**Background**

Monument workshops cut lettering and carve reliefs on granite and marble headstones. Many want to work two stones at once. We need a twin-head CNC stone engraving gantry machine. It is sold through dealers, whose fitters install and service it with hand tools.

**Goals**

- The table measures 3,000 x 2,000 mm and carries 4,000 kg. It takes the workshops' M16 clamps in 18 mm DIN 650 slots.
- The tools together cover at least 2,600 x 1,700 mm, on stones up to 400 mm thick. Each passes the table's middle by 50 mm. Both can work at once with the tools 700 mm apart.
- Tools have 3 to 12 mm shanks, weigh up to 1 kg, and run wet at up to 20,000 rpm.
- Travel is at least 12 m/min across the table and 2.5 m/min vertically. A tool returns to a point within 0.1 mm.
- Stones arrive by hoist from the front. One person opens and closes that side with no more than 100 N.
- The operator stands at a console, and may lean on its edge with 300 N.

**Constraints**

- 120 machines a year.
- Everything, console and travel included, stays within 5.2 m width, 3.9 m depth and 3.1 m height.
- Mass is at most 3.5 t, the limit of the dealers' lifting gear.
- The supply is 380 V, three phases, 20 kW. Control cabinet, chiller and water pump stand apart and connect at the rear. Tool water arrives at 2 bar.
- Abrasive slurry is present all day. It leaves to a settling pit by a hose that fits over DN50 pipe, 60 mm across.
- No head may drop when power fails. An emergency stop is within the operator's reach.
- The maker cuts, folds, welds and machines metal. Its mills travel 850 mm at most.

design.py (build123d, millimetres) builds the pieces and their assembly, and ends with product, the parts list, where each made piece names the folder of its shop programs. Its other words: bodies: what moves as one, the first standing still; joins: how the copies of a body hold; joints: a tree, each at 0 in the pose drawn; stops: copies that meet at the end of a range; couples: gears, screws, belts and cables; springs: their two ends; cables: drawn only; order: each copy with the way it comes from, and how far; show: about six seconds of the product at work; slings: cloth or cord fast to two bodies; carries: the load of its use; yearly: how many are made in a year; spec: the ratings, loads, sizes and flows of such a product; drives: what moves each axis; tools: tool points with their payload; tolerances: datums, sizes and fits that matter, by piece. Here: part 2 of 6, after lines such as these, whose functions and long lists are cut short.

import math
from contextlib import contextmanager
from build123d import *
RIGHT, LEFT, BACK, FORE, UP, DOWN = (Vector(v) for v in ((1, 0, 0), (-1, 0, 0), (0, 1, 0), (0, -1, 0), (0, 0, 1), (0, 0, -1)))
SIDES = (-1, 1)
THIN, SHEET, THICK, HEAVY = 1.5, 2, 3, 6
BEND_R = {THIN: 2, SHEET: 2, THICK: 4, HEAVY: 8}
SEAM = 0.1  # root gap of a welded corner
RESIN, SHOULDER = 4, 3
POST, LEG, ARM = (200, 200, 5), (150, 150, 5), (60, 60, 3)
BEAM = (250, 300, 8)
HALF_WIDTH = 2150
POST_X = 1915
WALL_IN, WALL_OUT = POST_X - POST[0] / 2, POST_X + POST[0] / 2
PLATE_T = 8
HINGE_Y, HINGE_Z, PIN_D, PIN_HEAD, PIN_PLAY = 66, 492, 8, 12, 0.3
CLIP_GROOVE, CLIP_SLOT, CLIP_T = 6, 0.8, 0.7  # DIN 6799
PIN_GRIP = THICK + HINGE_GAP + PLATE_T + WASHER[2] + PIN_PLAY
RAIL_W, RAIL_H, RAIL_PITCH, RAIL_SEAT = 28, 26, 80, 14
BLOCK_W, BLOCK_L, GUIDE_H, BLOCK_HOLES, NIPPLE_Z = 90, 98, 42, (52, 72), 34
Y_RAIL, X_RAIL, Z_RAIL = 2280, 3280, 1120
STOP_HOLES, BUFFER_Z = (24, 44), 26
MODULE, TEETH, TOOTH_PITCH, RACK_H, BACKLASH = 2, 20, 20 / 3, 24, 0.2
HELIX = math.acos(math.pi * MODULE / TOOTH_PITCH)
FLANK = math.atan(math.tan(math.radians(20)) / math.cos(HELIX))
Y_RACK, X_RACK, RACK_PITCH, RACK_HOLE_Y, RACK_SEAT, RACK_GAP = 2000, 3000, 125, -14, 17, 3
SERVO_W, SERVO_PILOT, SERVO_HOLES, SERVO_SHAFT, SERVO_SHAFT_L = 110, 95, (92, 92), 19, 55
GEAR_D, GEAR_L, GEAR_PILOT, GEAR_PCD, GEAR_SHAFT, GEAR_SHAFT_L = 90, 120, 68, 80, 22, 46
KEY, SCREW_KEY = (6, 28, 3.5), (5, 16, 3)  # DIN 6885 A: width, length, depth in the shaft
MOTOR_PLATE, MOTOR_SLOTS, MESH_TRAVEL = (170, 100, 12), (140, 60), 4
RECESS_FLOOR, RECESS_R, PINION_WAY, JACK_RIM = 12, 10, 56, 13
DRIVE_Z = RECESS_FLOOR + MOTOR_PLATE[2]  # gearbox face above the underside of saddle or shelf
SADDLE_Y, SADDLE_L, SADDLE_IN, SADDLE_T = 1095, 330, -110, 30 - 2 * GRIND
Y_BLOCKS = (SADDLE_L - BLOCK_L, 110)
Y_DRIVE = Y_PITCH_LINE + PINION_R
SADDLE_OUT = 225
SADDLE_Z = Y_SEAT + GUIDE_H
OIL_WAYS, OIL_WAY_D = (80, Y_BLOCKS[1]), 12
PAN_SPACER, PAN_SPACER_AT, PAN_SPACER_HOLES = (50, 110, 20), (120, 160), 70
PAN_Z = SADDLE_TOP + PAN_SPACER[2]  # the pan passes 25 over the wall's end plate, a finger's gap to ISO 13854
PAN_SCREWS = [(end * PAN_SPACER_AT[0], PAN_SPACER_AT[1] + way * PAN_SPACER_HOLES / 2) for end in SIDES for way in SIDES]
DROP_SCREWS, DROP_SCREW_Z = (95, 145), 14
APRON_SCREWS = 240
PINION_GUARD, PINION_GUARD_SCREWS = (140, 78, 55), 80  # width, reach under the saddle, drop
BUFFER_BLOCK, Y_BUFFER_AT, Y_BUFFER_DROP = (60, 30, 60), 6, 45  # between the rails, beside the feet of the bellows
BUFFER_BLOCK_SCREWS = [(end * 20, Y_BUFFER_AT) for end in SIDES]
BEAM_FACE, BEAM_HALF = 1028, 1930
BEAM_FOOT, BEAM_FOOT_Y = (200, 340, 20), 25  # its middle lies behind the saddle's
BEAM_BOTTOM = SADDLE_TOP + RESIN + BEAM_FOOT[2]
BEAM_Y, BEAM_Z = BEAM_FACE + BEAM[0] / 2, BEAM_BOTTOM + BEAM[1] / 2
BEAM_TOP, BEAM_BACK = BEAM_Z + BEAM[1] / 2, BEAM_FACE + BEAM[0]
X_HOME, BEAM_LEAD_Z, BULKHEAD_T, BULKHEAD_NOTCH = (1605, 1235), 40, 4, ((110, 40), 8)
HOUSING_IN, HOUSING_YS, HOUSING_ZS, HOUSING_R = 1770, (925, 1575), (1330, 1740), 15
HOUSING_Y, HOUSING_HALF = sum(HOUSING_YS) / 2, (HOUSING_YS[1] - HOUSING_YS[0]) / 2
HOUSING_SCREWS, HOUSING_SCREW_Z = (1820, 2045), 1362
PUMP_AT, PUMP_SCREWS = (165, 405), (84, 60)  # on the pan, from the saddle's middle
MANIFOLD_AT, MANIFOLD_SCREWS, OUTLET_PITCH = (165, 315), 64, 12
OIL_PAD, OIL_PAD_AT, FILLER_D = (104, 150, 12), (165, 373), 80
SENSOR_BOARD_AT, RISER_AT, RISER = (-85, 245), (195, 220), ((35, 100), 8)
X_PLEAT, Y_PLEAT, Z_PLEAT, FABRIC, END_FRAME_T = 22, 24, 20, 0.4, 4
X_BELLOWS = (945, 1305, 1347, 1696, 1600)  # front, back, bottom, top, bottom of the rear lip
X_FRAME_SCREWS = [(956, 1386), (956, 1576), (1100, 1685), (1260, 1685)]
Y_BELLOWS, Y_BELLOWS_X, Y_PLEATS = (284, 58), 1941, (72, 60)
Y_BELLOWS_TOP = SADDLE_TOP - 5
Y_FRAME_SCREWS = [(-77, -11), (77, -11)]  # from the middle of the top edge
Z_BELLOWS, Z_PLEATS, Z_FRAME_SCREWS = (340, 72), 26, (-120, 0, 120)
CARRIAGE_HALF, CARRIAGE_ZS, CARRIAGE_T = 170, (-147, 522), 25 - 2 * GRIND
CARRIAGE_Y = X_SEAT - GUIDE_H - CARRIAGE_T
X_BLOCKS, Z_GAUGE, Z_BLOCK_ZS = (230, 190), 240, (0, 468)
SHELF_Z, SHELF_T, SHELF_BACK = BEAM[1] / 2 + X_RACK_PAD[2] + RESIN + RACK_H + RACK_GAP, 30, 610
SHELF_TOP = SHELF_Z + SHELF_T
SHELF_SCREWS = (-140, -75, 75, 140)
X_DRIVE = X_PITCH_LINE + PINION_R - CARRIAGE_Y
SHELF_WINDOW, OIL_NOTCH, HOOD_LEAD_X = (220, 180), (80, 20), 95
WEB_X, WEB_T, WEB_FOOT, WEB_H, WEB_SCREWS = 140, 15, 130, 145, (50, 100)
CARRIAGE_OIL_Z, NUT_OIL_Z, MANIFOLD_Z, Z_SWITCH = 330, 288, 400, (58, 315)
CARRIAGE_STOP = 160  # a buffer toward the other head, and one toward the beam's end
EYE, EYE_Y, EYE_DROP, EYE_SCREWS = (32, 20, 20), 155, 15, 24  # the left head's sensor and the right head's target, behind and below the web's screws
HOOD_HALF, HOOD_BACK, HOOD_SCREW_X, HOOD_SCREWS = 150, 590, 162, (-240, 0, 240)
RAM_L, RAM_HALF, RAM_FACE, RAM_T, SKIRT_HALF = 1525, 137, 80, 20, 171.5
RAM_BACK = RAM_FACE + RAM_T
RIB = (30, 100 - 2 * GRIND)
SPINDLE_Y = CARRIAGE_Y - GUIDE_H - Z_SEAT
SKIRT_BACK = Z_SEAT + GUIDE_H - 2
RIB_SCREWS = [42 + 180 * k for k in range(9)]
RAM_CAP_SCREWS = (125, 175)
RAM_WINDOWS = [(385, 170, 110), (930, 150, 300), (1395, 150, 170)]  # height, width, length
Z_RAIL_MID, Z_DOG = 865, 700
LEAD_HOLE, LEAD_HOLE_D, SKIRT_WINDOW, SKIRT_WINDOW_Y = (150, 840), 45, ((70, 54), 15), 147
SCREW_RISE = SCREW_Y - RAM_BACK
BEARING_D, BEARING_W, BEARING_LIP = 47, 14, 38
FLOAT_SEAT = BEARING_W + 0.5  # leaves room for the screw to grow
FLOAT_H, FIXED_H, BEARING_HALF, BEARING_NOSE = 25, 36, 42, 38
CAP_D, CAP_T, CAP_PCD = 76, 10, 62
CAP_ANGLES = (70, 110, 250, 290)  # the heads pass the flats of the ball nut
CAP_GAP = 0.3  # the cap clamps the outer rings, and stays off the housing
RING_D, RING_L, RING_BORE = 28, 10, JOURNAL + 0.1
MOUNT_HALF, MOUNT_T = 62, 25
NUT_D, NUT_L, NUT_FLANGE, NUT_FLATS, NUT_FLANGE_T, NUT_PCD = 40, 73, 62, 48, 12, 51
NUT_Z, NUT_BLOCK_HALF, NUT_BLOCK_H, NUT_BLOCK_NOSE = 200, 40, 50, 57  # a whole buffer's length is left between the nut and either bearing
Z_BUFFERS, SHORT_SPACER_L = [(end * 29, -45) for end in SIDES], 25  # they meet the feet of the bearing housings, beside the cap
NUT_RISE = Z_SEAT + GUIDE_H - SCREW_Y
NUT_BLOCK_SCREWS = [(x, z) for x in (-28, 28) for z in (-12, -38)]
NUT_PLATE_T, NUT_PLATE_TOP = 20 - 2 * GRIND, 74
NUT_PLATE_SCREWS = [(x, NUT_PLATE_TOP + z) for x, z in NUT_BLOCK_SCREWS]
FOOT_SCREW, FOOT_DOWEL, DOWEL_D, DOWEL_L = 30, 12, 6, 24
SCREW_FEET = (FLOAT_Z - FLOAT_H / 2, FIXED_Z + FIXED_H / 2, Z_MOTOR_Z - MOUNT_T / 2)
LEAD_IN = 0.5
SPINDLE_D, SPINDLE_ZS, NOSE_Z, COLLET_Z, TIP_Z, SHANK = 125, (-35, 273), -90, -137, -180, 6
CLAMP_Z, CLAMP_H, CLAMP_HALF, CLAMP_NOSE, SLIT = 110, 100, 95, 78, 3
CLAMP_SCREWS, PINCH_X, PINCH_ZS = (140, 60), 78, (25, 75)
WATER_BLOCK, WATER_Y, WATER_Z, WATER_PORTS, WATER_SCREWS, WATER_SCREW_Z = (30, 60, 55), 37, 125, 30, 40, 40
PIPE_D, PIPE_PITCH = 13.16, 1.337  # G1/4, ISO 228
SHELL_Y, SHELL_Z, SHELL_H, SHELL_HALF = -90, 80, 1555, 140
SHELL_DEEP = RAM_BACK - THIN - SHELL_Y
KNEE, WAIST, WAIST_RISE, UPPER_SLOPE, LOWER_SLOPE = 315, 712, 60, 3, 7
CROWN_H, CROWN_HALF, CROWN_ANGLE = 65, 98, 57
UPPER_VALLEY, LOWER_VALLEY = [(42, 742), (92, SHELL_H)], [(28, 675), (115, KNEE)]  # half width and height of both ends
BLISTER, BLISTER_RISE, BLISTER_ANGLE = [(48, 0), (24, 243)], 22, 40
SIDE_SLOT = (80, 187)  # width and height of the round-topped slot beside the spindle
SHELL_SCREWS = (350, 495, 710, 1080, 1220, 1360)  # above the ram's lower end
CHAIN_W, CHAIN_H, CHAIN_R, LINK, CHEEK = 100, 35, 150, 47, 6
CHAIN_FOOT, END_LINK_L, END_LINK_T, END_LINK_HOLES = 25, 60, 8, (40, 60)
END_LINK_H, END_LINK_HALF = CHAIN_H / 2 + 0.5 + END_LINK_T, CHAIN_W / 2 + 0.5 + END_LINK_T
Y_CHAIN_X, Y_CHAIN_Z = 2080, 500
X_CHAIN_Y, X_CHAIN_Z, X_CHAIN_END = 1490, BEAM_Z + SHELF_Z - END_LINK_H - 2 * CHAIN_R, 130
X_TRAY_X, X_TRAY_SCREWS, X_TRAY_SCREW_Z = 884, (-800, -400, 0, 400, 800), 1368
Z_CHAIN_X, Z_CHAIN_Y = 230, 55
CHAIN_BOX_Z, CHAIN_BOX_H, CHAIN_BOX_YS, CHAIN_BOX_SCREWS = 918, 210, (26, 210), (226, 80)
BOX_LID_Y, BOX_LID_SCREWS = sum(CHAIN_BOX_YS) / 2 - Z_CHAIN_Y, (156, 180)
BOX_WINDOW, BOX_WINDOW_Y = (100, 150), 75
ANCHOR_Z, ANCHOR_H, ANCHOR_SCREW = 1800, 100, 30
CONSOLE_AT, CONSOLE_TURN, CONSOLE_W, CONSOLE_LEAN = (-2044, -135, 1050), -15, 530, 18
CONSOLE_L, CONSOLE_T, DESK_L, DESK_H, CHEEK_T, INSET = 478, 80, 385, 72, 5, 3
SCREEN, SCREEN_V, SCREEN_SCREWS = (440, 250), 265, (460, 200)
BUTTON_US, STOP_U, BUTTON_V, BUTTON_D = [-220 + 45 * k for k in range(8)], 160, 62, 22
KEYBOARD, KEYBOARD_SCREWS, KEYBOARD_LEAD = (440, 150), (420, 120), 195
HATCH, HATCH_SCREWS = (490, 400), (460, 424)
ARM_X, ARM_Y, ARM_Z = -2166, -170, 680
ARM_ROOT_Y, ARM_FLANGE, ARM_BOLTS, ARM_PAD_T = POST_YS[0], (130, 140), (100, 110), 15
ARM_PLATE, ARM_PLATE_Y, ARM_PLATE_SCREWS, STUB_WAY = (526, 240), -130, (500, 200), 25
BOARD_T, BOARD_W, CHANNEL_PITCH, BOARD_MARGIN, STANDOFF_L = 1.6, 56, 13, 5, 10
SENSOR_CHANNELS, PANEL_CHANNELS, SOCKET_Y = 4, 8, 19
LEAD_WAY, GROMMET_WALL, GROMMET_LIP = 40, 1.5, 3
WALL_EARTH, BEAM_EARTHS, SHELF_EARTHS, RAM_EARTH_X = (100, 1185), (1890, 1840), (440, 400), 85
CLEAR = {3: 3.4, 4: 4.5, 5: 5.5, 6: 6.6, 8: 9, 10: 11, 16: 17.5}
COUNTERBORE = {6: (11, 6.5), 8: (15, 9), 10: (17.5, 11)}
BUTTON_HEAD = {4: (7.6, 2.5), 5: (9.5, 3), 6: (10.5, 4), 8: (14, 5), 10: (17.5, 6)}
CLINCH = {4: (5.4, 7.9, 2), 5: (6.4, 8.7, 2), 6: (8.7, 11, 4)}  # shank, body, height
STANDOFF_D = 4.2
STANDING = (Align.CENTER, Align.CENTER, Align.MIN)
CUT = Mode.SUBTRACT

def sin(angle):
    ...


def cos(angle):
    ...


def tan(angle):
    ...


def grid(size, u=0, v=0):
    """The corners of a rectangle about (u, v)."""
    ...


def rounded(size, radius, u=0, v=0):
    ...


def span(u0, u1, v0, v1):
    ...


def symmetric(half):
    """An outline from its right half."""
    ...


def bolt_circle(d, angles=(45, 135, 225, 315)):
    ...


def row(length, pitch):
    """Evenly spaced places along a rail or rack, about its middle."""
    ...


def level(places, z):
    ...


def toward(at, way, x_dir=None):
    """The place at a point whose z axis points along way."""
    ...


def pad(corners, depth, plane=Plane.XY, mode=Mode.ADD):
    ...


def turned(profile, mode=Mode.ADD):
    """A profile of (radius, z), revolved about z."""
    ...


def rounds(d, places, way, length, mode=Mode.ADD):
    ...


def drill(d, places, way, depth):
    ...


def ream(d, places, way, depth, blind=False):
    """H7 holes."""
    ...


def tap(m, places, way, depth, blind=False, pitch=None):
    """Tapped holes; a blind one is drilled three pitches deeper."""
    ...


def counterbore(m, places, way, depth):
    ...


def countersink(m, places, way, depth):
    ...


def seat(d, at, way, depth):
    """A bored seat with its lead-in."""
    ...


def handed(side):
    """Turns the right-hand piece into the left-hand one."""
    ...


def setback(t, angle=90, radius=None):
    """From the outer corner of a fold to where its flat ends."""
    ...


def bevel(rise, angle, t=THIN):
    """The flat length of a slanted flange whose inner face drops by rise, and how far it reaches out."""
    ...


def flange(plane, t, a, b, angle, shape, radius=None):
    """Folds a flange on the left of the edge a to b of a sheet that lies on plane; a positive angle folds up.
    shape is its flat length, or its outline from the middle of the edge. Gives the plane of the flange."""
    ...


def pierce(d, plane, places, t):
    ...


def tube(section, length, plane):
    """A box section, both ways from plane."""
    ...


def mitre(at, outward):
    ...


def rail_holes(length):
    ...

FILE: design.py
def make_hinge_pin():
    r, groove = (PIN_D - PIN_PLAY) / 2, PIN_GRIP + CLIP_SLOT
    with BuildPart() as part:
        turned([(0, -3), (PIN_HEAD / 2, -3), (PIN_HEAD / 2, 0), (r, 0), (r, groove + 3 - LEAD_IN), (r - LEAD_IN, groove + 3), (0, groove + 3)])
        turned(span(CLIP_GROOVE / 2, PIN_D, PIN_GRIP, groove), CUT)
    return part.part


# ---------------------------------------------------------------- bridge

def recess_outline(y):
    return rounded((MOTOR_PLATE[0] + 0.5, MOTOR_PLATE[1] + 2 * MESH_TRAVEL), RECESS_R, v=y)


def drive_recess(y, thickness, rim):
    """The bed in which a motor plate slides toward the rack, with the thread of its jack screw."""
    pad(recess_outline(y), thickness, Plane.XY.offset(RECESS_FLOOR), CUT)
    rounds(PINION_WAY, [(0, y, 0)], UP, RECESS_FLOOR, CUT)
    tap(8, level(grid(MOTOR_SLOTS, v=y), RECESS_FLOOR), DOWN, RECESS_FLOOR)
    tap(8, [(0, rim, DRIVE_Z - MOTOR_PLATE[2] / 2)], FORE, rim - y - MOTOR_PLATE[1] / 2 - MESH_TRAVEL)


def make_motor_plate():
    thickness = MOTOR_PLATE[2]
    with BuildPart() as part:
        with BuildSketch():
            RectangleRounded(*MOTOR_PLATE[:2], RECESS_R)
            with Locations(*grid(MOTOR_SLOTS)):
                SlotCenterToCenter(2 * MESH_TRAVEL, CLEAR[8], rotation=90, mode=CUT)
        extrude(amount=-thickness)
        seat(GEAR_PILOT, (0, 0, 0), DOWN, thickness)  # pilot of a size 90 gearbox
        counterbore(6, level(bolt_circle(GEAR_PCD), -thickness), UP, thickness)
    return part.part


def saddle_outline():
    return [(*corner, 3) for corner in span(-SADDLE_L / 2, SADDLE_L / 2, SADDLE_IN, SADDLE_OUT)]


def y_block_holes():
    return [hole for block in grid(Y_BLOCKS) for hole in grid(BLOCK_HOLES, *block)]


def make_saddle():
    with BuildPart() as part:
        pad(saddle_outline(), SADDLE_T)
        drive_recess(Y_DRIVE, SADDLE_T, SADDLE_OUT)
        counterbore(10, level(y_block_holes() + BUFFER_BLOCK_SCREWS, SADDLE_T), DOWN, SADDLE_T)
        tap(16, level(grid(Y_BLOCKS), SADDLE_T), DOWN, SADDLE_T)
        ream(10, [(0, 0, SADDLE_T)], DOWN, 16, blind=True)
        drill(OIL_WAY_D, level(grid(OIL_WAYS), SADDLE_T), DOWN, SADDLE_T)
        tap(6, level(PAN_SCREWS, SADDLE_T), DOWN, 10, blind=True)
        tap(6, [(end * x, SADDLE_OUT, DROP_SCREW_Z) for end in SIDES for x in (PINION_GUARD_SCREWS / 2, *DROP_SCREWS)], FORE, 12, blind=True)
        tap(6, [(end * APRON_SCREWS / 2, SADDLE_IN, DROP_SCREW_Z) for end in SIDES], BACK, 10, blind=True)
        for end in SIDES:
            tap(4, [(end * SADDLE_L / 2, Y_BELLOWS_X - POST_X + u, Y_BELLOWS_TOP - SADDLE_Z + v) for u, v in Y_FRAME_SCREWS], LEFT * end, 7, blind=True)
    return part.part


def make_buffer_block():
    """Hangs under the middle of a saddle, with a buffer at either end."""
    length, _, height = BUFFER_BLOCK
    with BuildPart() as part:
        with Locations((0, Y_BUFFER_AT, -height / 2)):
            Box(*BUFFER_BLOCK)
        tap(10, level(BUFFER_BLOCK_SCREWS, 0), DOWN, 15, blind=True)
        for end in SIDES:
            tap(8, [(end * length / 2, Y_BUFFER_AT, -Y_BUFFER_DROP)], LEFT * end, 12, blind=True)
    return part.part


def make_saddle_apron():
    """Keeps slurry off the blocks between the two bellows of a wall."""
    with BuildPart() as part:
        pad(rounded((SADDLE_L, Y_BELLOWS[1]), 2, v=Y_BELLOWS_TOP - SADDLE_Z - Y_BELLOWS[1] / 2), SHEET, Plane.XZ)
        pierce(CLEAR[6], Plane.XZ, [(end * APRON_SCREWS / 2, DROP_SCREW_Z) for end in SIDES], SHEET)
    return part.part


def make_pinion_guard():
    """Boxes in the pinion under a saddle's outer edge; the key reaches the jack screw through it."""
    plane, back = Plane.XZ.offset(-SHEET), setback(SHEET)
    half, bottom, top = PINION_GUARD[0] / 2 - back, back - PINION_GUARD[2], SADDLE_T - 2
    rim = [(half, -1), (half, bottom), (-half, bottom), (-half, -1)]
    with BuildPart() as part:
        pad([*rim, *symmetric([(3 - half, -1), (3 - half, top, 3)])], SHEET, plane)
        for a, b in zip(rim, rim[1:]):
            flange(plane, SHEET, a, b, 90, PINION_GUARD[1] - BEND_R[SHEET])
        pierce(CLEAR[6], plane, [(end * PINION_GUARD_SCREWS / 2, DROP_SCREW_Z) for end in SIDES] + [(0, DRIVE_Z - MOTOR_PLATE[2] / 2)], SHEET)
    return part.part


def beam_foot_outline():
    return rounded(BEAM_FOOT, 8, v=BEAM_FOOT_Y)


def make_beam_foot():
    thickness = BEAM_FOOT[2]
    with BuildPart() as part:
        pad(beam_foot_outline(), thickness)
        drill(CLEAR[16], level(grid(Y_BLOCKS[::-1]), thickness), DOWN, thickness)
        drill(OIL_WAY_D, level(grid(OIL_WAYS[::-1]), thickness), DOWN, thickness)
        ream(10, [(0, 0, 0)], UP, thickness)
    return part.part


def make_foot_seat():
    with BuildPart() as part:
        pad(beam_foot_outline(), RESIN)
        rounds(CLEAR[16], level(grid(Y_BLOCKS[::-1]), 0), UP, RESIN, CUT)
        rounds(OIL_WAY_D, level([(0, 0), *grid(OIL_WAYS[::-1])], 0), UP, RESIN, CUT)
    return part.part


def make_bridge_beam():
    top, wall = BEAM[1] / 2, BEAM[2]
    inner_x = POST_X - Y_BLOCKS[1] / 2
    bolts = [(end * inner_x, SADDLE_Y + Y_BLOCKS[0] / 2 - BEAM_Y) for end in SIDES]
    with BuildPart() as part:
        tube(BEAM, 2 * BEAM_HALF, Plane.YZ)
        drill(CLEAR[16], level(bolts, -top), UP, wall)
        drill(25, level(bolts, top), DOWN, wall)  # lets the driver through to the bolt inside
        tap(12, [(end * X_HOME[0], X_HOME[1] - BEAM_Y, top) for end in SIDES], DOWN, wall, pitch=1)
        tap(6, [(end * x, BEAM[0] / 2, 0) for end in SIDES for x in BEAM_EARTHS], FORE, wall)
        tap(5, [(end * X_TRAY_X + x, BEAM[0] / 2, X_TRAY_SCREW_Z - BEAM_Z) for end in SIDES for x in X_TRAY_SCREWS], FORE, wall)
    return part.part


def make_beam_rib():
    """Stiffens the beam over each foot, and lets the home switch's lead through."""
    with BuildPart() as part:
        pad(rounded([size - 2 * (BEAM[2] + SEAM) for size in BEAM[:2]], 2 * BEAM[2]), PLATE_T, Plane.YZ.offset(-PLATE_T / 2))
        drill(LEAD_WAY, [(PLATE_T / 2, X_HOME[1] - BEAM_Y, BEAM_LEAD_Z)], LEFT, PLATE_T)
    return part.part


def make_bulkhead():
    """The inner wall of an end housing, which straddles the beam."""
    plane = Plane.YZ.offset(-BULKHEAD_T / 2)
    front, back, bottom, top = HOUSING_YS[0] + 2, HOUSING_YS[1] - 2, BEAM_BOTTOM, HOUSING_ZS[1] - 2
    (width, height), radius = BULKHEAD_NOTCH
    lane = (X_CHAIN_Y - width / 2, X_CHAIN_Y + width / 2)
    corners = [(front, bottom), (BEAM_FACE - 0.3, bottom), (BEAM_FACE - 0.3, BEAM_TOP, 12), (BEAM_BACK + 0.3, BEAM_TOP, 12), (BEAM_BACK + 0.3, bottom),
               (lane[0], bottom), (lane[0], bottom + height, radius), (lane[1], bottom + height, radius), (lane[1], bottom), (back, bottom), (back, top, HOUSING_R), (front, top, HOUSING_R)]
    with BuildPart() as part:
        pad([(y - BEAM_Y, z - BEAM_Z, *r) for y, z, *r in corners], BULKHEAD_T, plane)
        tap(4, [(BULKHEAD_T / 2, y - BEAM_Y, z - BEAM_Z) for y, z in X_FRAME_SCREWS], LEFT, BULKHEAD_T)
    return part.part


def board_size(channels):
    return channels * CHANNEL_PITCH + 36, BOARD_W


def board_holes(channels, u=0, v=0):
    return grid([size - 2 * BOARD_MARGIN for size in board_size(channels)], u, v)


def make_pan_spacer():
    with BuildPart() as part:
        Box(*PAN_SPACER, align=STANDING)
        drill(CLEAR[6], [(0, end * PAN_SPACER_HOLES / 2, 0) for end in SIDES], UP, PAN_SPACER[2])
    return part.part


def make_housing_pan(side):
    """The floor of an end housing, from over the middle of the saddle."""
    inner, outer, back = HOUSING_IN + BULKHEAD_T + 2 - POST_X, HALF_WIDTH - 4 - POST_X, setback(THICK)
    front, rear = HOUSING_YS[0] + THIN - SADDLE_Y, HOUSING_YS[1] - THIN - SADDLE_Y
    wall, wall_end, edge = HOUSING_SCREW_Z - PAN_Z + 10, outer - HOUSING_R, outer - back
    with BuildPart() as part:
        pad([(inner, front + back), (wall_end, front + back), (edge, front + 25), (edge, rear - 25), (wall_end, rear - back), (inner, rear - back)], THICK)
        flange(Plane.XY, THICK, (wall_end, front + back), (inner, front + back), 90, wall)
        flange(Plane.XY, THICK, (inner, rear - back), (wall_end, rear - back), 90, wall)
        flange(Plane.XY, THICK, (edge, rear - 25), (edge, front + 25), 90, 35)  # carries the overhang behind the saddle
        pad(rounded((BEAM_FOOT[0] + 4, BEAM_FOOT[1] + 4), 8, v=BEAM_FOOT_Y), THICK, mode=CUT)
        pad(rounded((MOTOR_PLATE[1] + 40, MOTOR_PLATE[0] + 6), 8, Y_DRIVE - 15), THICK, mode=CUT)
        pad(rounded(*RISER, *RISER_AT), THICK, mode=CUT)
        pierce(CLEAR[6], Plane.XY, [(y, x) for x, y in PAN_SCREWS], THICK)
        pierce(STANDOFF_D, Plane.XY, board_holes(SENSOR_CHANNELS, *SENSOR_BOARD_AT), THICK)
        for y, way in ((front, BACK), (rear, FORE)):
            drill(CLINCH[6][0], [(x - POST_X, y, HOUSING_SCREW_Z - PAN_Z) for x in HOUSING_SCREWS], way, THICK)
        handed(side)
    return part.part


def make_lubricator_pad():
    """From the middle line of the lubricator, level with the saddle's middle."""
    thickness = OIL_PAD[2]
    with BuildPart() as part:
        pad(rounded(OIL_PAD, 6, v=OIL_PAD_AT[1]), thickness)
        tap(5, level(grid(PUMP_SCREWS, v=PUMP_AT[1]) + [(end * MANIFOLD_SCREWS / 2, MANIFOLD_AT[1]) for end in SIDES], thickness), DOWN, thickness)
    return part.part


def make_end_housing(side):
    """Front, top and back in one piece, from the middle of the inner top edge."""
    plane, back = Plane.XY.offset(-THIN), setback(THIN, radius=HOUSING_R)
    width, half, height = HALF_WIDTH - HOUSING_R - HOUSING_IN, HOUSING_HALF - back, HOUSING_ZS[1] - HOUSING_ZS[0]
    with BuildPart() as part:
        pad(span(0, width, -half, half), THIN, plane)
        flange(plane, THIN, (0, half), (width, half), -90, height - back, HOUSING_R)
        flange(plane, THIN, (width, -half), (0, -half), -90, height - back, HOUSING_R)
        for end in SIDES:
            drill(CLEAR[6], [(x - HOUSING_IN, end * HOUSING_HALF, HOUSING_SCREW_Z - HOUSING_ZS[1]) for x in HOUSING_SCREWS], FORE * end, THIN)
        pierce(FILLER_D, plane, [(POST_X + PUMP_AT[0] - HOUSING_IN, SADDLE_Y + PUMP_AT[1] - HOUSING_Y)], THIN)  # over the oil filler
        handed(side)
    return part.part


def bevelled_rim(plane, rim, rise, angle):
    """Slanted flanges along three edges, mitred where they meet."""
    length, reach = bevel(rise, angle)
    for k, (a, b) in enumerate(zip(rim, rim[1:])):
        half, ear = math.dist(a, b) / 2, 0.8 * reach
        flange(plane, THIN, a, b, -angle, [(half + ear * (k < 2), length), (-half - ear * (k > 0), length)])


def make_housing_cap():
    """The bevelled outer wall of an end housing, with vents for the motor."""
    rise = HOUSING_R - THIN
    plane, inset = Plane.YZ.offset(rise), bevel(rise, 45)[1] + 1
    half, bottom = HOUSING_HALF - inset, HOUSING_ZS[0] - HOUSING_ZS[1]
    rim = [(-half, bottom), (-half, -inset), (half, -inset), (half, bottom)]
    with BuildPart() as part:
        pad(rim, THIN, plane)
        bevelled_rim(plane, rim, rise, 45)
        with BuildSketch(plane):
            with Locations((0, -130)), GridLocations(160, 20, 3, 6):
                SlotOverall(120, 6)
        extrude(amount=THIN, mode=CUT)
    return part.part


def make_chain_hanger():
    """Hangs from a saddle's outer edge and tows the chain along the wall."""
    half, back, reach = 45, setback(HEAVY), POST_X + SADDLE_OUT - Y_CHAIN_X
    bottom = Y_CHAIN_Z + 2 * CHAIN_R + END_LINK_H - SADDLE_Z - DROP_SCREW_Z
    with BuildPart() as part:
        pad([(-half, bottom + back), (half, bottom + back), (half, 12, 5), (-half, 12, 5)], HEAVY, Plane.YZ)
        flange(Plane.YZ, HEAVY, (half, bottom + back), (-half, bottom + back), -90, reach + 32)
        pierce(CLEAR[6], Plane.YZ, [(y - sum(DROP_SCREWS) / 2, 0) for y in DROP_SCREWS], HEAVY)
        drill(CLEAR[5], level(grid(END_LINK_HOLES[::-1], -reach), bottom), UP, HEAVY)
    return part.part


def make_y_bellows_frame():
    half, height = Y_BELLOWS[0] / 2, Y_BELLOWS[1]
    with BuildPart() as part:
        pad(symmetric([(half, 0), (half, -height), (half - Y_PLEAT, -height), (half - Y_PLEAT, -Y_PLEAT, 2)]), END_FRAME_T)
        countersink(4, level(Y_FRAME_SCREWS, END_FRAME_T), DOWN, END_FRAME_T)
    return part.part


def make_x_bellows_frame(side):
    front, back, bottom, top, lip = X_BELLOWS
    leg, band, rear = front + X_PLEAT, top - X_PLEAT, back - X_PLEAT  # the leg passes in front of the buffer and the stop block
    corners = [(front, bottom), (leg, bottom), (leg, band, 5), (rear, band, 5), (rear, lip), (back, lip), (back, top), (front, top)]
    with BuildPart() as part:
        pad([(y - BEAM_Y, z - BEAM_Z, *r) for y, z, *r in corners], END_FRAME_T, Plane.YZ)
        countersink(4, [(END_FRAME_T, y - BEAM_Y, z - BEAM_Z) for y, z in X_FRAME_SCREWS], LEFT, END_FRAME_T)
        handed(side)
    return part.part


def make_z_bellows_frame(size=Z_BELLOWS):
    with BuildPart() as part:
        pad(grid(size, v=size[1] / 2), END_FRAME_T)
        countersink(4, [(x, CARRIAGE_T / 2, END_FRAME_T) for x in Z_FRAME_SCREWS], DOWN, END_FRAME_T)
    return part.part


# ---------------------------------------------------------------- carriage

def x_block_holes():
    return [hole for block in grid(X_BLOCKS) for hole in grid(BLOCK_HOLES, *block)]


def z_blocks():
    return [(end * Z_GAUGE / 2, z) for z in Z_BLOCK_ZS for end in SIDES]


def z_block_holes():
    return [hole for block in z_blocks() for hole in grid(BLOCK_HOLES[::-1], *block)]


def upright(places, y):
    return [(x, y, z) for x, z in places]


def web_screws():
    return [(end * WEB_X, step) for end in SIDES for step in WEB_SCREWS]


def carriage_outline():
    return [(*corner, 3) for corner in span(-CARRIAGE_HALF, CARRIAGE_HALF, *CARRIAGE_ZS)]


def make_carriage_plate():
    t = CARRIAGE_T
    with BuildPart() as part:
        pad(carriage_outline(), t, Plane.XZ.offset(-t))
        counterbore(10, upright(x_block_holes() + [(x, SHELF_Z + SHELF_T / 2) for x in SHELF_SCREWS], 0), BACK, t)
        counterbore(8, [(x, 0, SHELF_TOP + z) for x, z in web_screws()], BACK, t)
        counterbore(10, upright(z_block_holes(), t), FORE, t)
        drill(CLEAR[8], [(x, t, NUT_Z + z) for x, z in NUT_PLATE_SCREWS], FORE, t)
        drill(OIL_WAY_D, [(0, t, NUT_OIL_Z), *[(end * Z_GAUGE / 2, t, CARRIAGE_OIL_Z) for end in SIDES]], FORE, t)
        tap(12, [(end * Z_SWITCH[0], t, Z_SWITCH[1]) for end in SIDES], FORE, t, pitch=1)
        tap(5, [(end * MANIFOLD_SCREWS / 2, t, MANIFOLD_Z) for end in SIDES], FORE, 12, blind=True)
        tap(8, [(end * (CARRIAGE_STOP - x), t, 0) for end in SIDES for x in STOP_HOLES], FORE, t)
        for z, way in zip(CARRIAGE_ZS, (UP, DOWN)):
            tap(4, [(x, t / 2, z) for x in Z_FRAME_SCREWS], way, 7, blind=True)
        for end in SIDES:
            tap(4, [(end * CARRIAGE_HALF, y - CARRIAGE_Y, z - BEAM_Z) for y, z in X_FRAME_SCREWS[:2]], LEFT * end, 7, blind=True)
            tap(6, [(end * CARRIAGE_HALF, t / 2, ANCHOR_Z - BEAM_Z + way * ANCHOR_SCREW) for way in SIDES], LEFT * end, 12, blind=True)
    return part.part


def shelf_outline():
    notch = OIL_NOTCH[0] / 2
    return symmetric([(notch, CARRIAGE_T + OIL_NOTCH[1], RECESS_R), (notch, CARRIAGE_T, 3), (CARRIAGE_HALF, CARRIAGE_T, 3), (CARRIAGE_HALF, SHELF_BACK, 10)])


def shelf_rim():
    return X_DRIVE + MOTOR_PLATE[1] / 2 + MESH_TRAVEL + JACK_RIM


def shelf_window():
    return rounded(SHELF_WINDOW, 20, v=shelf_rim() + SHELF_WINDOW[1] / 2)


def hood_screws():
    return [(end * HOOD_SCREW_X, (CARRIAGE_T + HOOD_BACK) / 2 + y) for end in SIDES for y in HOOD_SCREWS]


def make_motor_shelf():
    links = [hole for end in SIDES for hole in grid(END_LINK_HOLES, end * (X_CHAIN_END - END_LINK_L / 2), X_CHAIN_Y - CARRIAGE_Y)]
    with BuildPart() as part:
        pad(shelf_outline(), SHELF_T)
        pad(shelf_window(), SHELF_T, mode=CUT)
        drive_recess(X_DRIVE, SHELF_T, shelf_rim())
        drill(CLEAR[8], [(x, CARRIAGE_T + y, SHELF_T) for x, y in web_screws()], DOWN, SHELF_T)
        drill(CLEAR[5], level(links, SHELF_T), DOWN, SHELF_T)
        tap(5, level(hood_screws(), SHELF_T), DOWN, 10, blind=True)
        tap(3, [(end * EYE_SCREWS / 2, EYE_Y, 0) for end in SIDES], UP, 7, blind=True)
        tap(10, [(x, CARRIAGE_T, SHELF_T / 2) for x in SHELF_SCREWS], BACK, 20, blind=True)
        for end in SIDES:
            tap(4, [(end * CARRIAGE_HALF, y - CARRIAGE_Y, z - BEAM_Z - SHELF_Z) for y, z in X_FRAME_SCREWS[2:]], LEFT * end, 8, blind=True)
            tap(6, [(end * CARRIAGE_HALF, y, SHELF_T / 2) for y in SHELF_EARTHS], LEFT * end, 12, blind=True)
    return part.part


def make_shelf_web():
    with BuildPart() as part:
        pad([(0, 0), (WEB_FOOT, 0), (WEB_FOOT, 30, 5), (30, WEB_H, 5), (0, WEB_H)], WEB_T, Plane.YZ.offset(-WEB_T / 2))
        tap(8, [(0, 0, z) for z in WEB_SCREWS], BACK, 17, blind=True)
        tap(8, [(0, y, 0) for y in WEB_SCREWS], UP, 17, blind=True)
    return part.part


def make_sensor_target():
    """A matt face under the right shelf, on which the left head's sensor measures the gap."""
    with BuildPart() as part:
        Box(*EYE, align=STANDING)
        drill(CLEAR[3], [(end * EYE_SCREWS / 2, 0, 0) for end in SIDES], UP, EYE[2])
    return part.part


def make_hood_roof():
    plane, back, half = Plane.XY.offset(-THIN), setback(THIN), HOOD_HALF - THIN
    length = HOOD_BACK - CARRIAGE_T - back
    with BuildPart() as part:
        pad(span(-half, half, 0, length), THIN, plane)
        flange(plane, THIN, (-half, length), (half, length), -90, CARRIAGE_ZS[1] - SHELF_TOP - back - 1)
    return part.part


def make_hood_side():
    plane, back, half = Plane.YZ.offset(-THIN), setback(THIN), (HOOD_BACK - CARRIAGE_T) / 2
    height = CARRIAGE_ZS[1] - SHELF_TOP
    with BuildPart() as part:
        pad([(-half, back), (half, back), (half, height, back), (-half, height, back)], THIN, plane)
        flange(plane, THIN, (half, back), (-half, back), 90, CARRIAGE_HALF - HOOD_HALF - BEND_R[THIN] - 0.5)
        drill(CLEAR[5], [(HOOD_SCREW_X - HOOD_HALF, y, 0) for y in HOOD_SCREWS], UP, THIN)
    return part.part


def make_chain_anchor():
    """Holds the fixed end of the upright chain, from the middle of the carriage plate's edge."""
    half = ANCHOR_H / 2
    face = SPINDLE_Y + Z_CHAIN_Y + 2 * CHAIN_R - CHAIN_H / 2 - CARRIAGE_Y - CARRIAGE_T / 2
    edge, reach = face - setback(THICK), Z_CHAIN_X - CARRIAGE_HALF
    with BuildPart() as part:
        pad([(-11, -half, 3), (edge, -half), (edge, half), (-11, half, 3)], THICK, Plane.YZ)
        flange(Plane.YZ, THICK, (edge, half), (edge, -half), 90, reach + 36)
        pierce(CLEAR[6], Plane.YZ, [(0, end * ANCHOR_SCREW) for end in SIDES], THICK)
        drill(CLEAR[5], [(reach + end * END_LINK_HOLES[1] / 2, face, 0) for end in SIDES], FORE, THICK)
    return part.part


def nut_holes():
    return bolt_circle(NUT_PCD, (-45, 0, 45, 135, 180, 225))  # DIN 69051 form B


def block_outline(half, foot, nose):
    """A housing that stands on its face at y = foot."""
    return symmetric([(half, foot, 1), (half, nose, 8)])


def nut_housing_outline():
    return block_outline(NUT_BLOCK_HALF, NUT_RISE - NUT_PLATE_T, -NUT_BLOCK_NOSE)

def z_buffer_seats():
    return [(level(Z_BUFFERS, 0), UP), (level(Z_BUFFERS, -NUT_BLOCK_H), DOWN)]


def make_nut_housing():
    with BuildPart() as part:
        pad(nut_housing_outline(), NUT_BLOCK_H, Plane.XY.offset(-NUT_BLOCK_H))
        seat(NUT_D, (0, 0, 0), DOWN, NUT_BLOCK_H)
        tap(6, level(nut_holes(), 0), DOWN, 12, blind=True)
        tap(8, upright(NUT_BLOCK_SCREWS, NUT_RISE - NUT_PLATE_T), FORE, 17, blind=True)
        for places, way in z_buffer_seats():
            tap(8, places, -way, 16, blind=True)
    return part.part


def make_nut_plate():
    """Carries the nut housing, and reaches up to where a key gets at its screws over the shelf."""
    with BuildPart() as part:
        pad(span(-NUT_BLOCK_HALF, NUT_BLOCK_HALF, -NUT_BLOCK_H, NUT_PLATE_TOP), NUT_PLATE_T, Plane.XZ)
        counterbore(8, upright(NUT_BLOCK_SCREWS, 0), FORE, NUT_PLATE_T)
        tap(8, upright(NUT_PLATE_SCREWS, 0), FORE, NUT_PLATE_T)
    return part.part


# ---------------------------------------------------------------- ram

def clamp_screws():
    return grid(CLAMP_SCREWS, v=CLAMP_H / 2)


def make_ram_plate():
    plane = Plane.XZ.offset(-RAM_T)
    with BuildPart() as part:
        pad(span(-RAM_HALF, RAM_HALF, 0, RAM_L), RAM_T, plane)
        for z, *size in RAM_WINDOWS:
            pad(rounded(size, 25, v=z), RAM_T, plane, CUT)
        drill(CLEAR[8], [(end * Z_GAUGE / 2, 0, z) for end in SIDES for z in RIB_SCREWS], BACK, RAM_T)
        drill(CLEAR[10], [(end * FOOT_SCREW, 0, z) for end in SIDES for z in SCREW_FEET] + [(x, 0, CLAMP_Z + z) for x, z in clamp_screws()], BACK, RAM_T)
        ream(DOWEL_D, [(end * FOOT_DOWEL, 0, z) for end in SIDES for z in SCREW_FEET], BACK, RAM_T)
        tap(8, [(end * Z_SWITCH[0], RAM_T, Z_DOG) for end in SIDES], FORE, RAM_T)
        tap(6, [(end * RAM_EARTH_X, RAM_T, Z_DOG) for end in SIDES], FORE, 12, blind=True)
        for end in SIDES:
            tap(5, [(end * RAM_HALF, RAM_T / 2, z) for z in SHELL_SCREWS], LEFT * end, 12, blind=True)
    return part.part


def make_ram_rib():
    width, height = RIB
    with BuildPart() as part:
        pad(span(-width / 2, width / 2, 0, height), RAM_L)
        tap(8, [(0, 0, z) for z in RIB_SCREWS], BACK, 17, blind=True)
        tap(8, [(0, height, Z_RAIL_MID + z) for z, _ in rail_holes(Z_RAIL)], FORE, 19, blind=True)
        for z, way in ((0, UP), (RAM_L, DOWN)):
            tap(6, [(0, y - RAM_BACK, z) for y in RAM_CAP_SCREWS], way, 12, blind=True)
        drill(LEAD_HOLE_D, [(width / 2, LEAD_HOLE[0] - RAM_BACK, LEAD_HOLE[1])], LEFT, width)
    return part.part


def housing_foot(z):
    """Two screws and two dowels hold each housing to the back of the ram plate."""
    tap(10, [(end * FOOT_SCREW, -SCREW_RISE, z) for end in SIDES], BACK, 17.5, blind=True)
    ream(DOWEL_D, [(end * FOOT_DOWEL, -SCREW_RISE, z) for end in SIDES], BACK, DOWEL_L / 2, blind=True)


def make_fixed_bearing_housing():
    with BuildPart() as part:
        pad(block_outline(BEARING_HALF, -SCREW_RISE, BEARING_NOSE), FIXED_H - CAP_GAP, Plane.XY.offset(CAP_GAP))
        rounds(BEARING_LIP, [(0, 0, 0)], UP, FIXED_H, CUT)
        seat(BEARING_D, (0, 0, CAP_GAP), UP, 2 * BEARING_W - CAP_GAP)  # H7 for two 7204, back to back
        tap(5, level(bolt_circle(CAP_PCD, CAP_ANGLES), CAP_GAP), UP, 12, blind=True)
        housing_foot(FIXED_H / 2)
    return part.part


def make_floating_bearing_housing():
    with BuildPart() as part:
        pad(block_outline(BEARING_HALF, -SCREW_RISE, BEARING_NOSE), FLOAT_H, Plane.XY.offset(-FLOAT_H))
        rounds(BEARING_LIP, [(0, 0, 0)], DOWN, FLOAT_H, CUT)
        seat(BEARING_D, (0, 0, 0), DOWN, FLOAT_SEAT)  # H7 for a 6204
        housing_foot(-FLOAT_H / 2)
    return part.part


def make_bearing_cap():
    with BuildPart() as part:
        rounds(CAP_D, [(0, 0, 0)], UP, CAP_T)
        chamfer(part.edges().sort_by(Axis.Z)[-1], LEAD_IN)
        seat(BEARING_LIP, (0, 0, CAP_T), DOWN, CAP_T)
        drill(CLEAR[5], level(bolt_circle(CAP_PCD, CAP_ANGLES), CAP_T), DOWN, CAP_T)
    return part.part


def make_spacer_ring():
    with BuildPart() as part:
        rounds(RING_D, [(0, 0, 0)], UP, RING_L)
        seat(RING_BORE, (0, 0, RING_L), DOWN, RING_L)
    return part.part


def make_z_motor_mount():
    with BuildPart() as part:
        pad(block_outline(MOUNT_HALF, -SCREW_RISE, MOUNT_HALF), MOUNT_T, Plane.XY.offset(-MOUNT_T))
        seat(SERVO_PILOT, (0, 0, 0), DOWN, MOUNT_T)  # 110 servo flange
        tap(8, level(grid(SERVO_HOLES), 0), DOWN, 15, blind=True)
        housing_foot(-MOUNT_T / 2)
    return part.part


def make_spindle_clamp():
    with BuildPart() as part:
        pad(block_outline(CLAMP_HALF, RAM_FACE, -CLAMP_NOSE), CLAMP_H)
        seat(SPINDLE_D, (0, 0, CLAMP_H), DOWN, CLAMP_H)
        pad(span(0, CLAMP_HALF, -SLIT / 2, SLIT / 2), CLAMP_H, mode=CUT)
        drill(CLEAR[10], [(PINCH_X, -CLAMP_NOSE, z) for z in PINCH_ZS], BACK, CLAMP_NOSE - SLIT / 2)
        tap(10, [(PINCH_X, SLIT / 2, z) for z in PINCH_ZS], BACK, 23, blind=True)
        tap(10, upright(clamp_screws(), RAM_FACE), FORE, 18, blind=True)
        for end in SIDES:
            tap(5, [(end * CLAMP_HALF, WATER_Y + way * WATER_SCREWS / 2, WATER_Z + WATER_SCREW_Z - CLAMP_Z) for way in SIDES], LEFT * end, 12, blind=True)
    return part.part


def make_water_block():
    """One feed from above, a plugged cross passage, and two jointed hoses below."""
    with BuildPart() as part:
        Box(*WATER_BLOCK, align=STANDING)
        drill(7, [(0, -WATER_BLOCK[1] / 2, WATER_BLOCK[2] / 2)], BACK, WATER_BLOCK[1])
        for end in SIDES:
            tap(8, [(0, end * WATER_BLOCK[1] / 2, WATER_BLOCK[2] / 2)], FORE * end, 10, pitch=1)
        for ports, way in (([(0, 0, WATER_BLOCK[2])], DOWN), ([(0, end * WATER_PORTS / 2, 0) for end in SIDES], UP)):
            drill(5, ports, way, WATER_BLOCK[2] / 2)
            tap(PIPE_D, ports, way, 12, blind=True, pitch=PIPE_PITCH)
        drill(CLEAR[5], [(WATER_BLOCK[0] / 2, end * WATER_SCREWS / 2, WATER_SCREW_Z) for end in SIDES], LEFT, WATER_BLOCK[0])
    return part.part


def make_ram_skirt(side, chain=False):
    """A Z section that shields a rail, from the edge of the ram plate. On the chain's side it lets the lines in."""
    half, edge, back = RAM_L / 2, RAM_T - 1, setback(THIN)
    width = SKIRT_HALF - RAM_HALF
    with BuildPart() as part:
        pad(span(1, edge, 0, RAM_L), THIN, Plane.YZ)
        web = flange(Plane.YZ, THIN, (edge, RAM_L), (edge, 0), 90, width - 2 * back)
        flange(web, THIN, (-half, width - 2 * back), (half, width - 2 * back), -90, SKIRT_BACK - RAM_FACE - edge - back - BEND_R[THIN])
        pierce(CLEAR[5], Plane.YZ, [(RAM_T / 2, z) for z in SHELL_SCREWS], THIN)
        if chain:
            leg = Plane.YZ.offset(width - THIN)
            pad(rounded(*SKIRT_WINDOW, SKIRT_WINDOW_Y - RAM_FACE, LEAD_HOLE[1]), THIN, leg, CUT)
            pierce(CLINCH[5][0], leg, [(CHAIN_BOX_SCREWS[0] - RAM_FACE, CHAIN_BOX_Z + end * CHAIN_BOX_SCREWS[1]) for end in SIDES], THIN)
        handed(side)
    return part.part


def ram_cap_screws():
    return [(end * Z_GAUGE / 2, y - RAM_BACK) for end in SIDES for y in RAM_CAP_SCREWS]


def ram_cap_nuts():
    return [(x, RIB[1] + GUIDE_H + CARRIAGE_T / 2) for x in Z_FRAME_SCREWS]


def make_ram_cap():
    """Closes the top of the ram and carries the upper end of its bellows."""
    half, lip, rear = SKIRT_HALF, SKIRT_BACK - RAM_BACK, RIB[1] + GUIDE_H + Z_BELLOWS[1]
    with BuildPart() as part:
        pad(symmetric([(half, 1), (half, lip), (half - 3, lip), (half - 3, rear, 3)]), THICK)
        flange(Plane.XY, THICK, (half, lip), (half, 1), -90, 30)
        flange(Plane.XY, THICK, (-half, 1), (-half, lip), -90, 30)
        pierce(CLEAR[6], Plane.XY, ram_cap_screws(), THICK)
        pierce(CLINCH[4][0], Plane.XY, ram_cap_nuts(), THICK)
    return part.part


def make_drip_plate():
    with BuildPart() as part:
        pad([(*corner, 3) for corner in span(-SKIRT_HALF, SKIRT_HALF, -RAM_T, SKIRT_BACK - RAM_BACK + 30)], THICK)
        pierce(CLEAR[6], Plane.XY, ram_cap_screws(), THICK)
        pierce(CLINCH[4][0], Plane.XY, ram_cap_nuts(), THICK)
    return part.part


def make_chain_box():
    """Holds the moving end of the upright chain, from the inner face of its outer wall."""
    half, back, wall = CHAIN_BOX_H / 2, setback(THIN), Z_CHAIN_X + END_LINK_HALF
    front, rear = CHAIN_BOX_YS[0] - Z_CHAIN_Y + back, CHAIN_BOX_YS[1] - Z_CHAIN_Y - back
    inward = wall - SKIRT_HALF - BEND_R[THIN] - back
    with BuildPart() as part:
        pad(span(front, rear, -half, half), THIN, Plane.YZ)
        flange(Plane.YZ, THIN, (front, -half), (front, half), -90, wall - SHELL_HALF - BEND_R[THIN] - 6)
        rear_wall = flange(Plane.YZ, THIN, (rear, half), (rear, -half), -90, inward)
        flange(rear_wall, THIN, (-half, inward), (half, inward), 90, 24)
        pierce(CLEAR[5], Plane.YZ, [(0, end * END_LINK_HOLES[0] / 2) for end in SIDES], THIN)
        drill(CLEAR[5], [(SKIRT_HALF - wall, CHAIN_BOX_SCREWS[0] - Z_CHAIN_Y, end * CHAIN_BOX_SCREWS[1]) for end in SIDES], RIGHT, THIN)
        pad(rounded(BOX_WINDOW, 10, BOX_WINDOW_Y), THIN, Plane.YZ, CUT)
        pierce(CLINCH[5][0], Plane.YZ, grid(BOX_LID_SCREWS, BOX_LID_Y), THIN)
    return part.part


def make_chain_box_lid():
    """Covers the window through which the lines are led into the ram; the chain's screws stand clear in it."""
    with BuildPart() as part:
        pad(rounded((CHAIN_BOX_YS[1] - CHAIN_BOX_YS[0], CHAIN_BOX_H), 3, BOX_LID_Y), THIN, Plane.YZ)
        pierce(CLEAR[5], Plane.YZ, grid(BOX_LID_SCREWS, BOX_LID_Y), THIN)
        pierce(BUTTON_HEAD[5][0] + 1.5, Plane.YZ, [(0, end * END_LINK_HOLES[0] / 2) for end in SIDES], THIN)
    return part.part


# ---------------------------------------------------------------- head cover

def under_mask(z):
    """How far the inside of the mask stands out at height z, less the weld gap."""
    slope = UPPER_SLOPE if z > WAIST else LOWER_SLOPE
    return WAIST_RISE - abs(z - WAIST) * tan(slope) - THIN / cos(slope) - SEAM


def make_head_mask():
    """The ridged front, pinched to a waist between two valleys."""
    plane = Plane((0, -WAIST_RISE, WAIST), RIGHT, (0, -cos(UPPER_SLOPE), sin(UPPER_SLOPE))).offset(-THIN)
    back = setback(THIN, UPPER_SLOPE + LOWER_SLOPE)
    above = [(u, (z - WAIST) / cos(UPPER_SLOPE)) for u, z in [(SHELL_HALF, SHELL_H - CROWN_H), (CROWN_HALF, SHELL_H), *UPPER_VALLEY[::-1]]]
    below = [(u, (WAIST - z) / cos(LOWER_SLOPE) - back) for u, z in [(SHELL_HALF, KNEE), *LOWER_VALLEY[::-1]]]
    with BuildPart() as part:
        pad(symmetric([(SHELL_HALF, back), *above]), THIN, plane)
        flange(plane, THIN, (SHELL_HALF, back), (-SHELL_HALF, back), -UPPER_SLOPE - LOWER_SLOPE, symmetric(below))
    return part.part


def valley_walls(rim):
    """Walls that rise from a valley's floor to the mask."""
    for a, b in zip(rim, rim[1:]):
        half, lift = math.dist(a, b) / 2, setback(THIN) + 0.4 * (a[1] == b[1])
        flange(Plane.XZ, THIN, a, b, 90, [(half, under_mask(b[1]) - lift), (-half, under_mask(a[1]) - lift)])


def make_upper_valley_panel():
    (narrow, low), (wide, high) = UPPER_VALLEY
    edge = BEND_R[THIN]
    rim = symmetric([(wide - edge, high - THIN - 2 * SEAM), (narrow - edge, low + edge)])
    with BuildPart() as part:
        pad(rim, THIN, Plane.XZ)
        valley_walls(rim)
    return part.part


def make_lower_valley_panel():
    (narrow, high), (wide, low) = LOWER_VALLEY
    edge = BEND_R[THIN]
    rim = symmetric([(edge - wide, low), (edge - narrow, high - edge)])
    with BuildPart() as part:
        pad([(edge - wide, 0), *rim, (wide - edge, 0)], THIN, Plane.XZ)
        valley_walls(rim)
    return part.part


def make_head_blister():
    plane = Plane.XZ.offset(THIN + BLISTER_RISE)
    rim = symmetric([(-u, z) for u, z in BLISTER])
    with BuildPart() as part:
        pad(rim, THIN, plane)
        bevelled_rim(plane, rim, BLISTER_RISE, BLISTER_ANGLE)
    return part.part


def make_head_side(side):
    """Follows the ridge of the mask above the knee, and is chamfered below it."""
    length, edge = bevel(SHELL_HALF - THIN - LOWER_VALLEY[1][0] + BEND_R[THIN], 45)
    top, relief = SHELL_H - CROWN_H, KNEE - 3
    ridge = [(-under_mask(z), z) for z in (top, WAIST, KNEE)]
    with BuildPart() as part:
        pad([(SHELL_DEEP, 0), (SHELL_DEEP, top), *ridge, (edge + 2, KNEE), (edge + 2, relief), (edge, relief), (edge, 0)], THIN, Plane.YZ)
        with BuildSketch(Plane.YZ), Locations((-SHELL_Y, 0)):
            SlotOverall(2 * SIDE_SLOT[1], SIDE_SLOT[0], rotation=90)
        extrude(amount=THIN, mode=CUT)
        flange(Plane.YZ, THIN, (edge, 0), (edge, relief), -45, length)
        pierce(CLEAR[5], Plane.YZ, [(RAM_FACE + RAM_T / 2 - SHELL_Y, z - SHELL_Z) for z in SHELL_SCREWS], THIN)
        handed(side)
    return part.part


def make_head_crown():
    plane = Plane.XY.offset(-THIN)
    length, reach = bevel(CROWN_H - THIN, CROWN_ANGLE)
    half, front, rear = SHELL_HALF - THIN - reach + 0.3, -under_mask(SHELL_H), SHELL_DEEP - setback(THIN)
    deep, lean = (rear - front) / 2, (CROWN_H - 2) * tan(UPPER_SLOPE)
    drop, wide = SHELL_Z + SHELL_H - RAM_L - THICK - 4, SHELL_HALF - 3
    with BuildPart() as part:
        pad(span(-half, half, front, rear), THIN, plane)
        flange(plane, THIN, (half, rear), (half, front), -CROWN_ANGLE, [(deep + lean, length), (-deep, length)])
        flange(plane, THIN, (-half, front), (-half, rear), -CROWN_ANGLE, [(deep, length), (-deep - lean, length)])
        flange(plane, THIN, (-half, rear), (half, rear), -90, symmetric([(wide, CROWN_H - 3), (wide, drop)]))
    return part.part


# ---------------------------------------------------------------- console

SLOPE = Vector(0, sin(CONSOLE_LEAN), cos(CONSOLE_LEAN))
FACING = RIGHT.cross(SLOPE)


def console_point(up, out):
    """A point of the side view: up along the back from the heel, and out toward the operator."""
    return SLOPE * up + FACING * out


def console_corner(out, z):
    """Where a face that lies so far out from the back reaches height z."""
    return console_point((z - out * sin(CONSOLE_LEAN)) / cos(CONSOLE_LEAN), out)


SCREEN_PLANE = Plane(console_corner(CONSOLE_T - INSET, DESK_H - INSET), RIGHT, FACING)
HATCH_PLANE = Plane(console_point(CONSOLE_L / 2, INSET), RIGHT, FACING)
KEYBOARD_Y = 50 + KEYBOARD[1] / 2 - DESK_L
CONSOLE = Pos(CONSOLE_AT) * Rot(0, 0, CONSOLE_TURN)
ARM_ROOT = toward((-WALL_OUT, ARM_ROOT_Y, ARM_Z), LEFT, FORE)
ARM_TOP = (CONSOLE.inverse() * Pos(ARM_X, ARM_Y, CONSOLE_AT[2] + INSET)).position


def make_console_cheek():
    corners = [(Vector(), 10), (console_point(CONSOLE_L, 0), 8), (console_point(CONSOLE_L, CONSOLE_T), 8), (console_corner(CONSOLE_T, DESK_H), 10),
               (Vector(0, -DESK_L, DESK_H), 25), (Vector(0, -DESK_L, 0), 25)]
    with BuildPart() as part:
        pad([(at.Y, at.Z, radius) for at, radius in corners], CHEEK_T, Plane.YZ.offset(-CHEEK_T / 2))
    return part.part


def make_console_face():
    """Top, screen panel, keyboard desk and nose in one sheet."""
    plane, half, back, fold = SCREEN_PLANE.offset(-SHEET), CONSOLE_W / 2, setback(SHEET), 90 - CONSOLE_LEAN
    low, high = BEND_R[SHEET] * tan(fold / 2), CONSOLE_L - INSET - SCREEN_PLANE.origin.dot(SLOPE) - back
    length = DESK_L - 15 + SCREEN_PLANE.origin.Y - low - back
    with BuildPart() as part:
        pad(span(-half, half, low, high), SHEET, plane)
        flange(plane, SHEET, (-half, high), (half, high), -90, CONSOLE_T - 2 * INSET - back)
        desk = flange(plane, SHEET, (half, low), (-half, low), fold, length)
        flange(desk, SHEET, (-half, length), (half, length), -90, DESK_H - 2 * INSET - back)
        pad(rounded((SCREEN[0] + 1, SCREEN[1] + 1), 1, v=SCREEN_V), SHEET, plane, CUT)
        pierce(CLEAR[4], plane, grid(SCREEN_SCREWS, v=SCREEN_V), SHEET)
        pierce(BUTTON_D + 0.3, plane, [(u, BUTTON_V) for u in (*BUTTON_US, STOP_U)], SHEET)  # IEC 60947-5-1
        drill(CLINCH[4][0], level(grid(KEYBOARD_SCREWS, v=KEYBOARD_Y), DESK_H - INSET), DOWN, SHEET)
        drill(20, [(KEYBOARD_LEAD, KEYBOARD_Y, DESK_H - INSET)], DOWN, SHEET)
    return part.part


def make_console_base():
    plane, half, fold = Plane.XY.offset(INSET), CONSOLE_W / 2, 90 - CONSOLE_LEAN
    heel, back = console_corner(INSET, INSET), setback(SHEET, fold)
    with BuildPart() as part:
        pad(span(-half, half, 15 + SHEET - DESK_L, heel.Y - back), SHEET, plane)
        flange(plane, SHEET, (-half, heel.Y - back), (half, heel.Y - back), fold, CONSOLE_L - INSET - SHEET - heel.dot(SLOPE) - back)
        pad(rounded(HATCH, 10), SHEET, HATCH_PLANE, CUT)
        pierce(CLINCH[4][0], HATCH_PLANE, grid(HATCH_SCREWS), SHEET)
        pierce(CLINCH[6][0], plane, grid(ARM_PLATE_SCREWS, v=ARM_PLATE_Y), SHEET)
        pierce(LEAD_WAY + 4 * GROMMET_LIP, plane, [(ARM_TOP.X, ARM_TOP.Y)], SHEET)
    return part.part


def make_console_hatch():
    with BuildPart() as part:
        pad(rounded((HATCH[0] + 24, HATCH[1] + 44), 5), SHEET)
        pierce(CLEAR[4], Plane.XY, grid(HATCH_SCREWS), SHEET)
        pierce(STANDOFF_D, Plane.XY, board_holes(PANEL_CHANNELS), SHEET)
    return part.part


def make_console_plate():
    """Sits on the post, and carries the console close to both cheeks."""
    with BuildPart() as part:
        pad(rounded(ARM_PLATE, 10, v=ARM_PLATE_Y), PLATE_T)
        pierce(CLEAR[6], Plane.XY, grid(ARM_PLATE_SCREWS, v=ARM_PLATE_Y), PLATE_T)
        pierce(LEAD_WAY, Plane.XY, [(ARM_TOP.X, ARM_TOP.Y)], PLATE_T)
    return part.part


def arm_tube(length, start, end):
    """A length of the console's arm from x = 0; start and end are the ways in which its cuts face."""
    with BuildPart() as part:
        tube(ARM, length + 2 * ARM[0], Plane.YZ.offset(length / 2))
        mitre((0, 0, 0), start)
        mitre((length, 0, 0), end)
    return part.part


def make_console_stub():
    length = -ARM_X - WALL_OUT
    with BuildPart() as part:
        add(arm_tube(length - PLATE_T - ARM_PAD_T, LEFT + FORE, RIGHT))
        drill(STUB_WAY, [(-ARM_X - Y_CHAIN_X, 0, -ARM[1] / 2)], UP, ARM[2])
    return part.part


def make_console_flange():
    """Bolts the arm to the left front post."""
    with BuildPart() as part:
        pad(rounded(ARM_FLANGE, 10), PLATE_T)
        pierce(CLEAR[10], Plane.XY, grid(ARM_BOLTS), PLATE_T)
    return part.part


def make_console_pad():
    with BuildPart() as part:
        pad(rounded(ARM_FLANGE, 10), ARM_PAD_T)
        tap(10, level(grid(ARM_BOLTS), ARM_PAD_T), DOWN, ARM_PAD_T)
    return part.part


def make_console_arm():
    return arm_tube(ARM_ROOT_Y - ARM_Y, LEFT + UP, RIGHT + FORE)


def make_console_post():
    return arm_tube(CONSOLE_AT[2] + INSET - PLATE_T - ARM_Z, LEFT + UP, RIGHT)


# ---------------------------------------------------------------- bought guides and drives

def rail_section(play=0):
    half = RAIL_W / 2 + play
    return symmetric([(half, 0), (half, 8 + play), (half - 4, 12 + play), (half - 4, 16 - play), (half, 20 - play), (half, RAIL_H - 3 + play), (half - 3, RAIL_H + play)])


def make_rail(length):
    with BuildPart() as part:
        pad(rail_section(), length, Plane.YZ.offset(-length / 2))
        rounds(CLEAR[8], level(rail_holes(length), 0), UP, RAIL_H, CUT)
        rounds(14, level(rail_holes(length), RAIL_SEAT), UP, RAIL_H, CUT)
    return part.part


def make_guide_block():
    """Steel body, wiper caps, and an oil nipple at +x."""
    with BuildPart() as part:
        pad(symmetric([(30, 6), (30, 26), (BLOCK_W / 2, 26), (BLOCK_W / 2, GUIDE_H)]), 70, Plane.YZ.offset(-35))
        pad(span(-29, 29, 7, GUIDE_H - 3), BLOCK_L, Plane.YZ.offset(-BLOCK_L / 2))
        pad(rail_section(0.05), BLOCK_L, Plane.YZ.offset(-BLOCK_L / 2), CUT)
        rounds(7, [(BLOCK_L / 2, 0, NIPPLE_Z)], RIGHT, 6)
        tap(10, level(grid(BLOCK_HOLES), GUIDE_H), DOWN, 16)
    return part.part


def make_rack(length):
    """Pitch line on y = 0, teeth toward +y, a gap at the middle."""
    tip, root = MODULE, -1.25 * MODULE
    count, lean = round(length / TOOTH_PITCH), RACK_H * math.tan(HELIX)
    flanks = [(way * (TOOTH_PITCH / 4 - y * math.tan(FLANK)), y) for way, y in ((-1, root), (-1, tip), (1, tip), (1, root))]
    teeth = [((k + 0.5) * TOOTH_PITCH - length / 2 + x, y) for k in range(count) for x, y in flanks]
    corners = [(-length / 2, tip - RACK_H), (-length / 2, root), *teeth, (length / 2, root), (length / 2, tip - RACK_H)]
    holes = [(x, RACK_HOLE_Y) for x in row(length, RACK_PITCH)]
    with BuildPart() as part:
        extrude(Face(Wire.make_polygon([(x - lean / 2, y) for x, y in corners])), math.hypot(lean, RACK_H), dir=Vector(lean, 0, RACK_H).normalized())
        rounds(CLEAR[6], level(holes, 0), UP, RACK_H, CUT)
        rounds(COUNTERBORE[6][0], level(holes, RACK_SEAT), UP, RACK_H, CUT)
    return part.part


def keyway(shaft, z0, z1, key=KEY):
    """DIN 6885 keyway of a hub, toward +x."""
    width, _, sunk = key
    pad(span(0, shaft / 2 + width - sunk + 0.3, -width / 2 - 0.01, width / 2 + 0.01), z1 - z0, Plane.XY.offset(z0), CUT)


def key_seat(shaft, z, key=KEY):
    return Pos(shaft / 2 - key[2], 0, z)
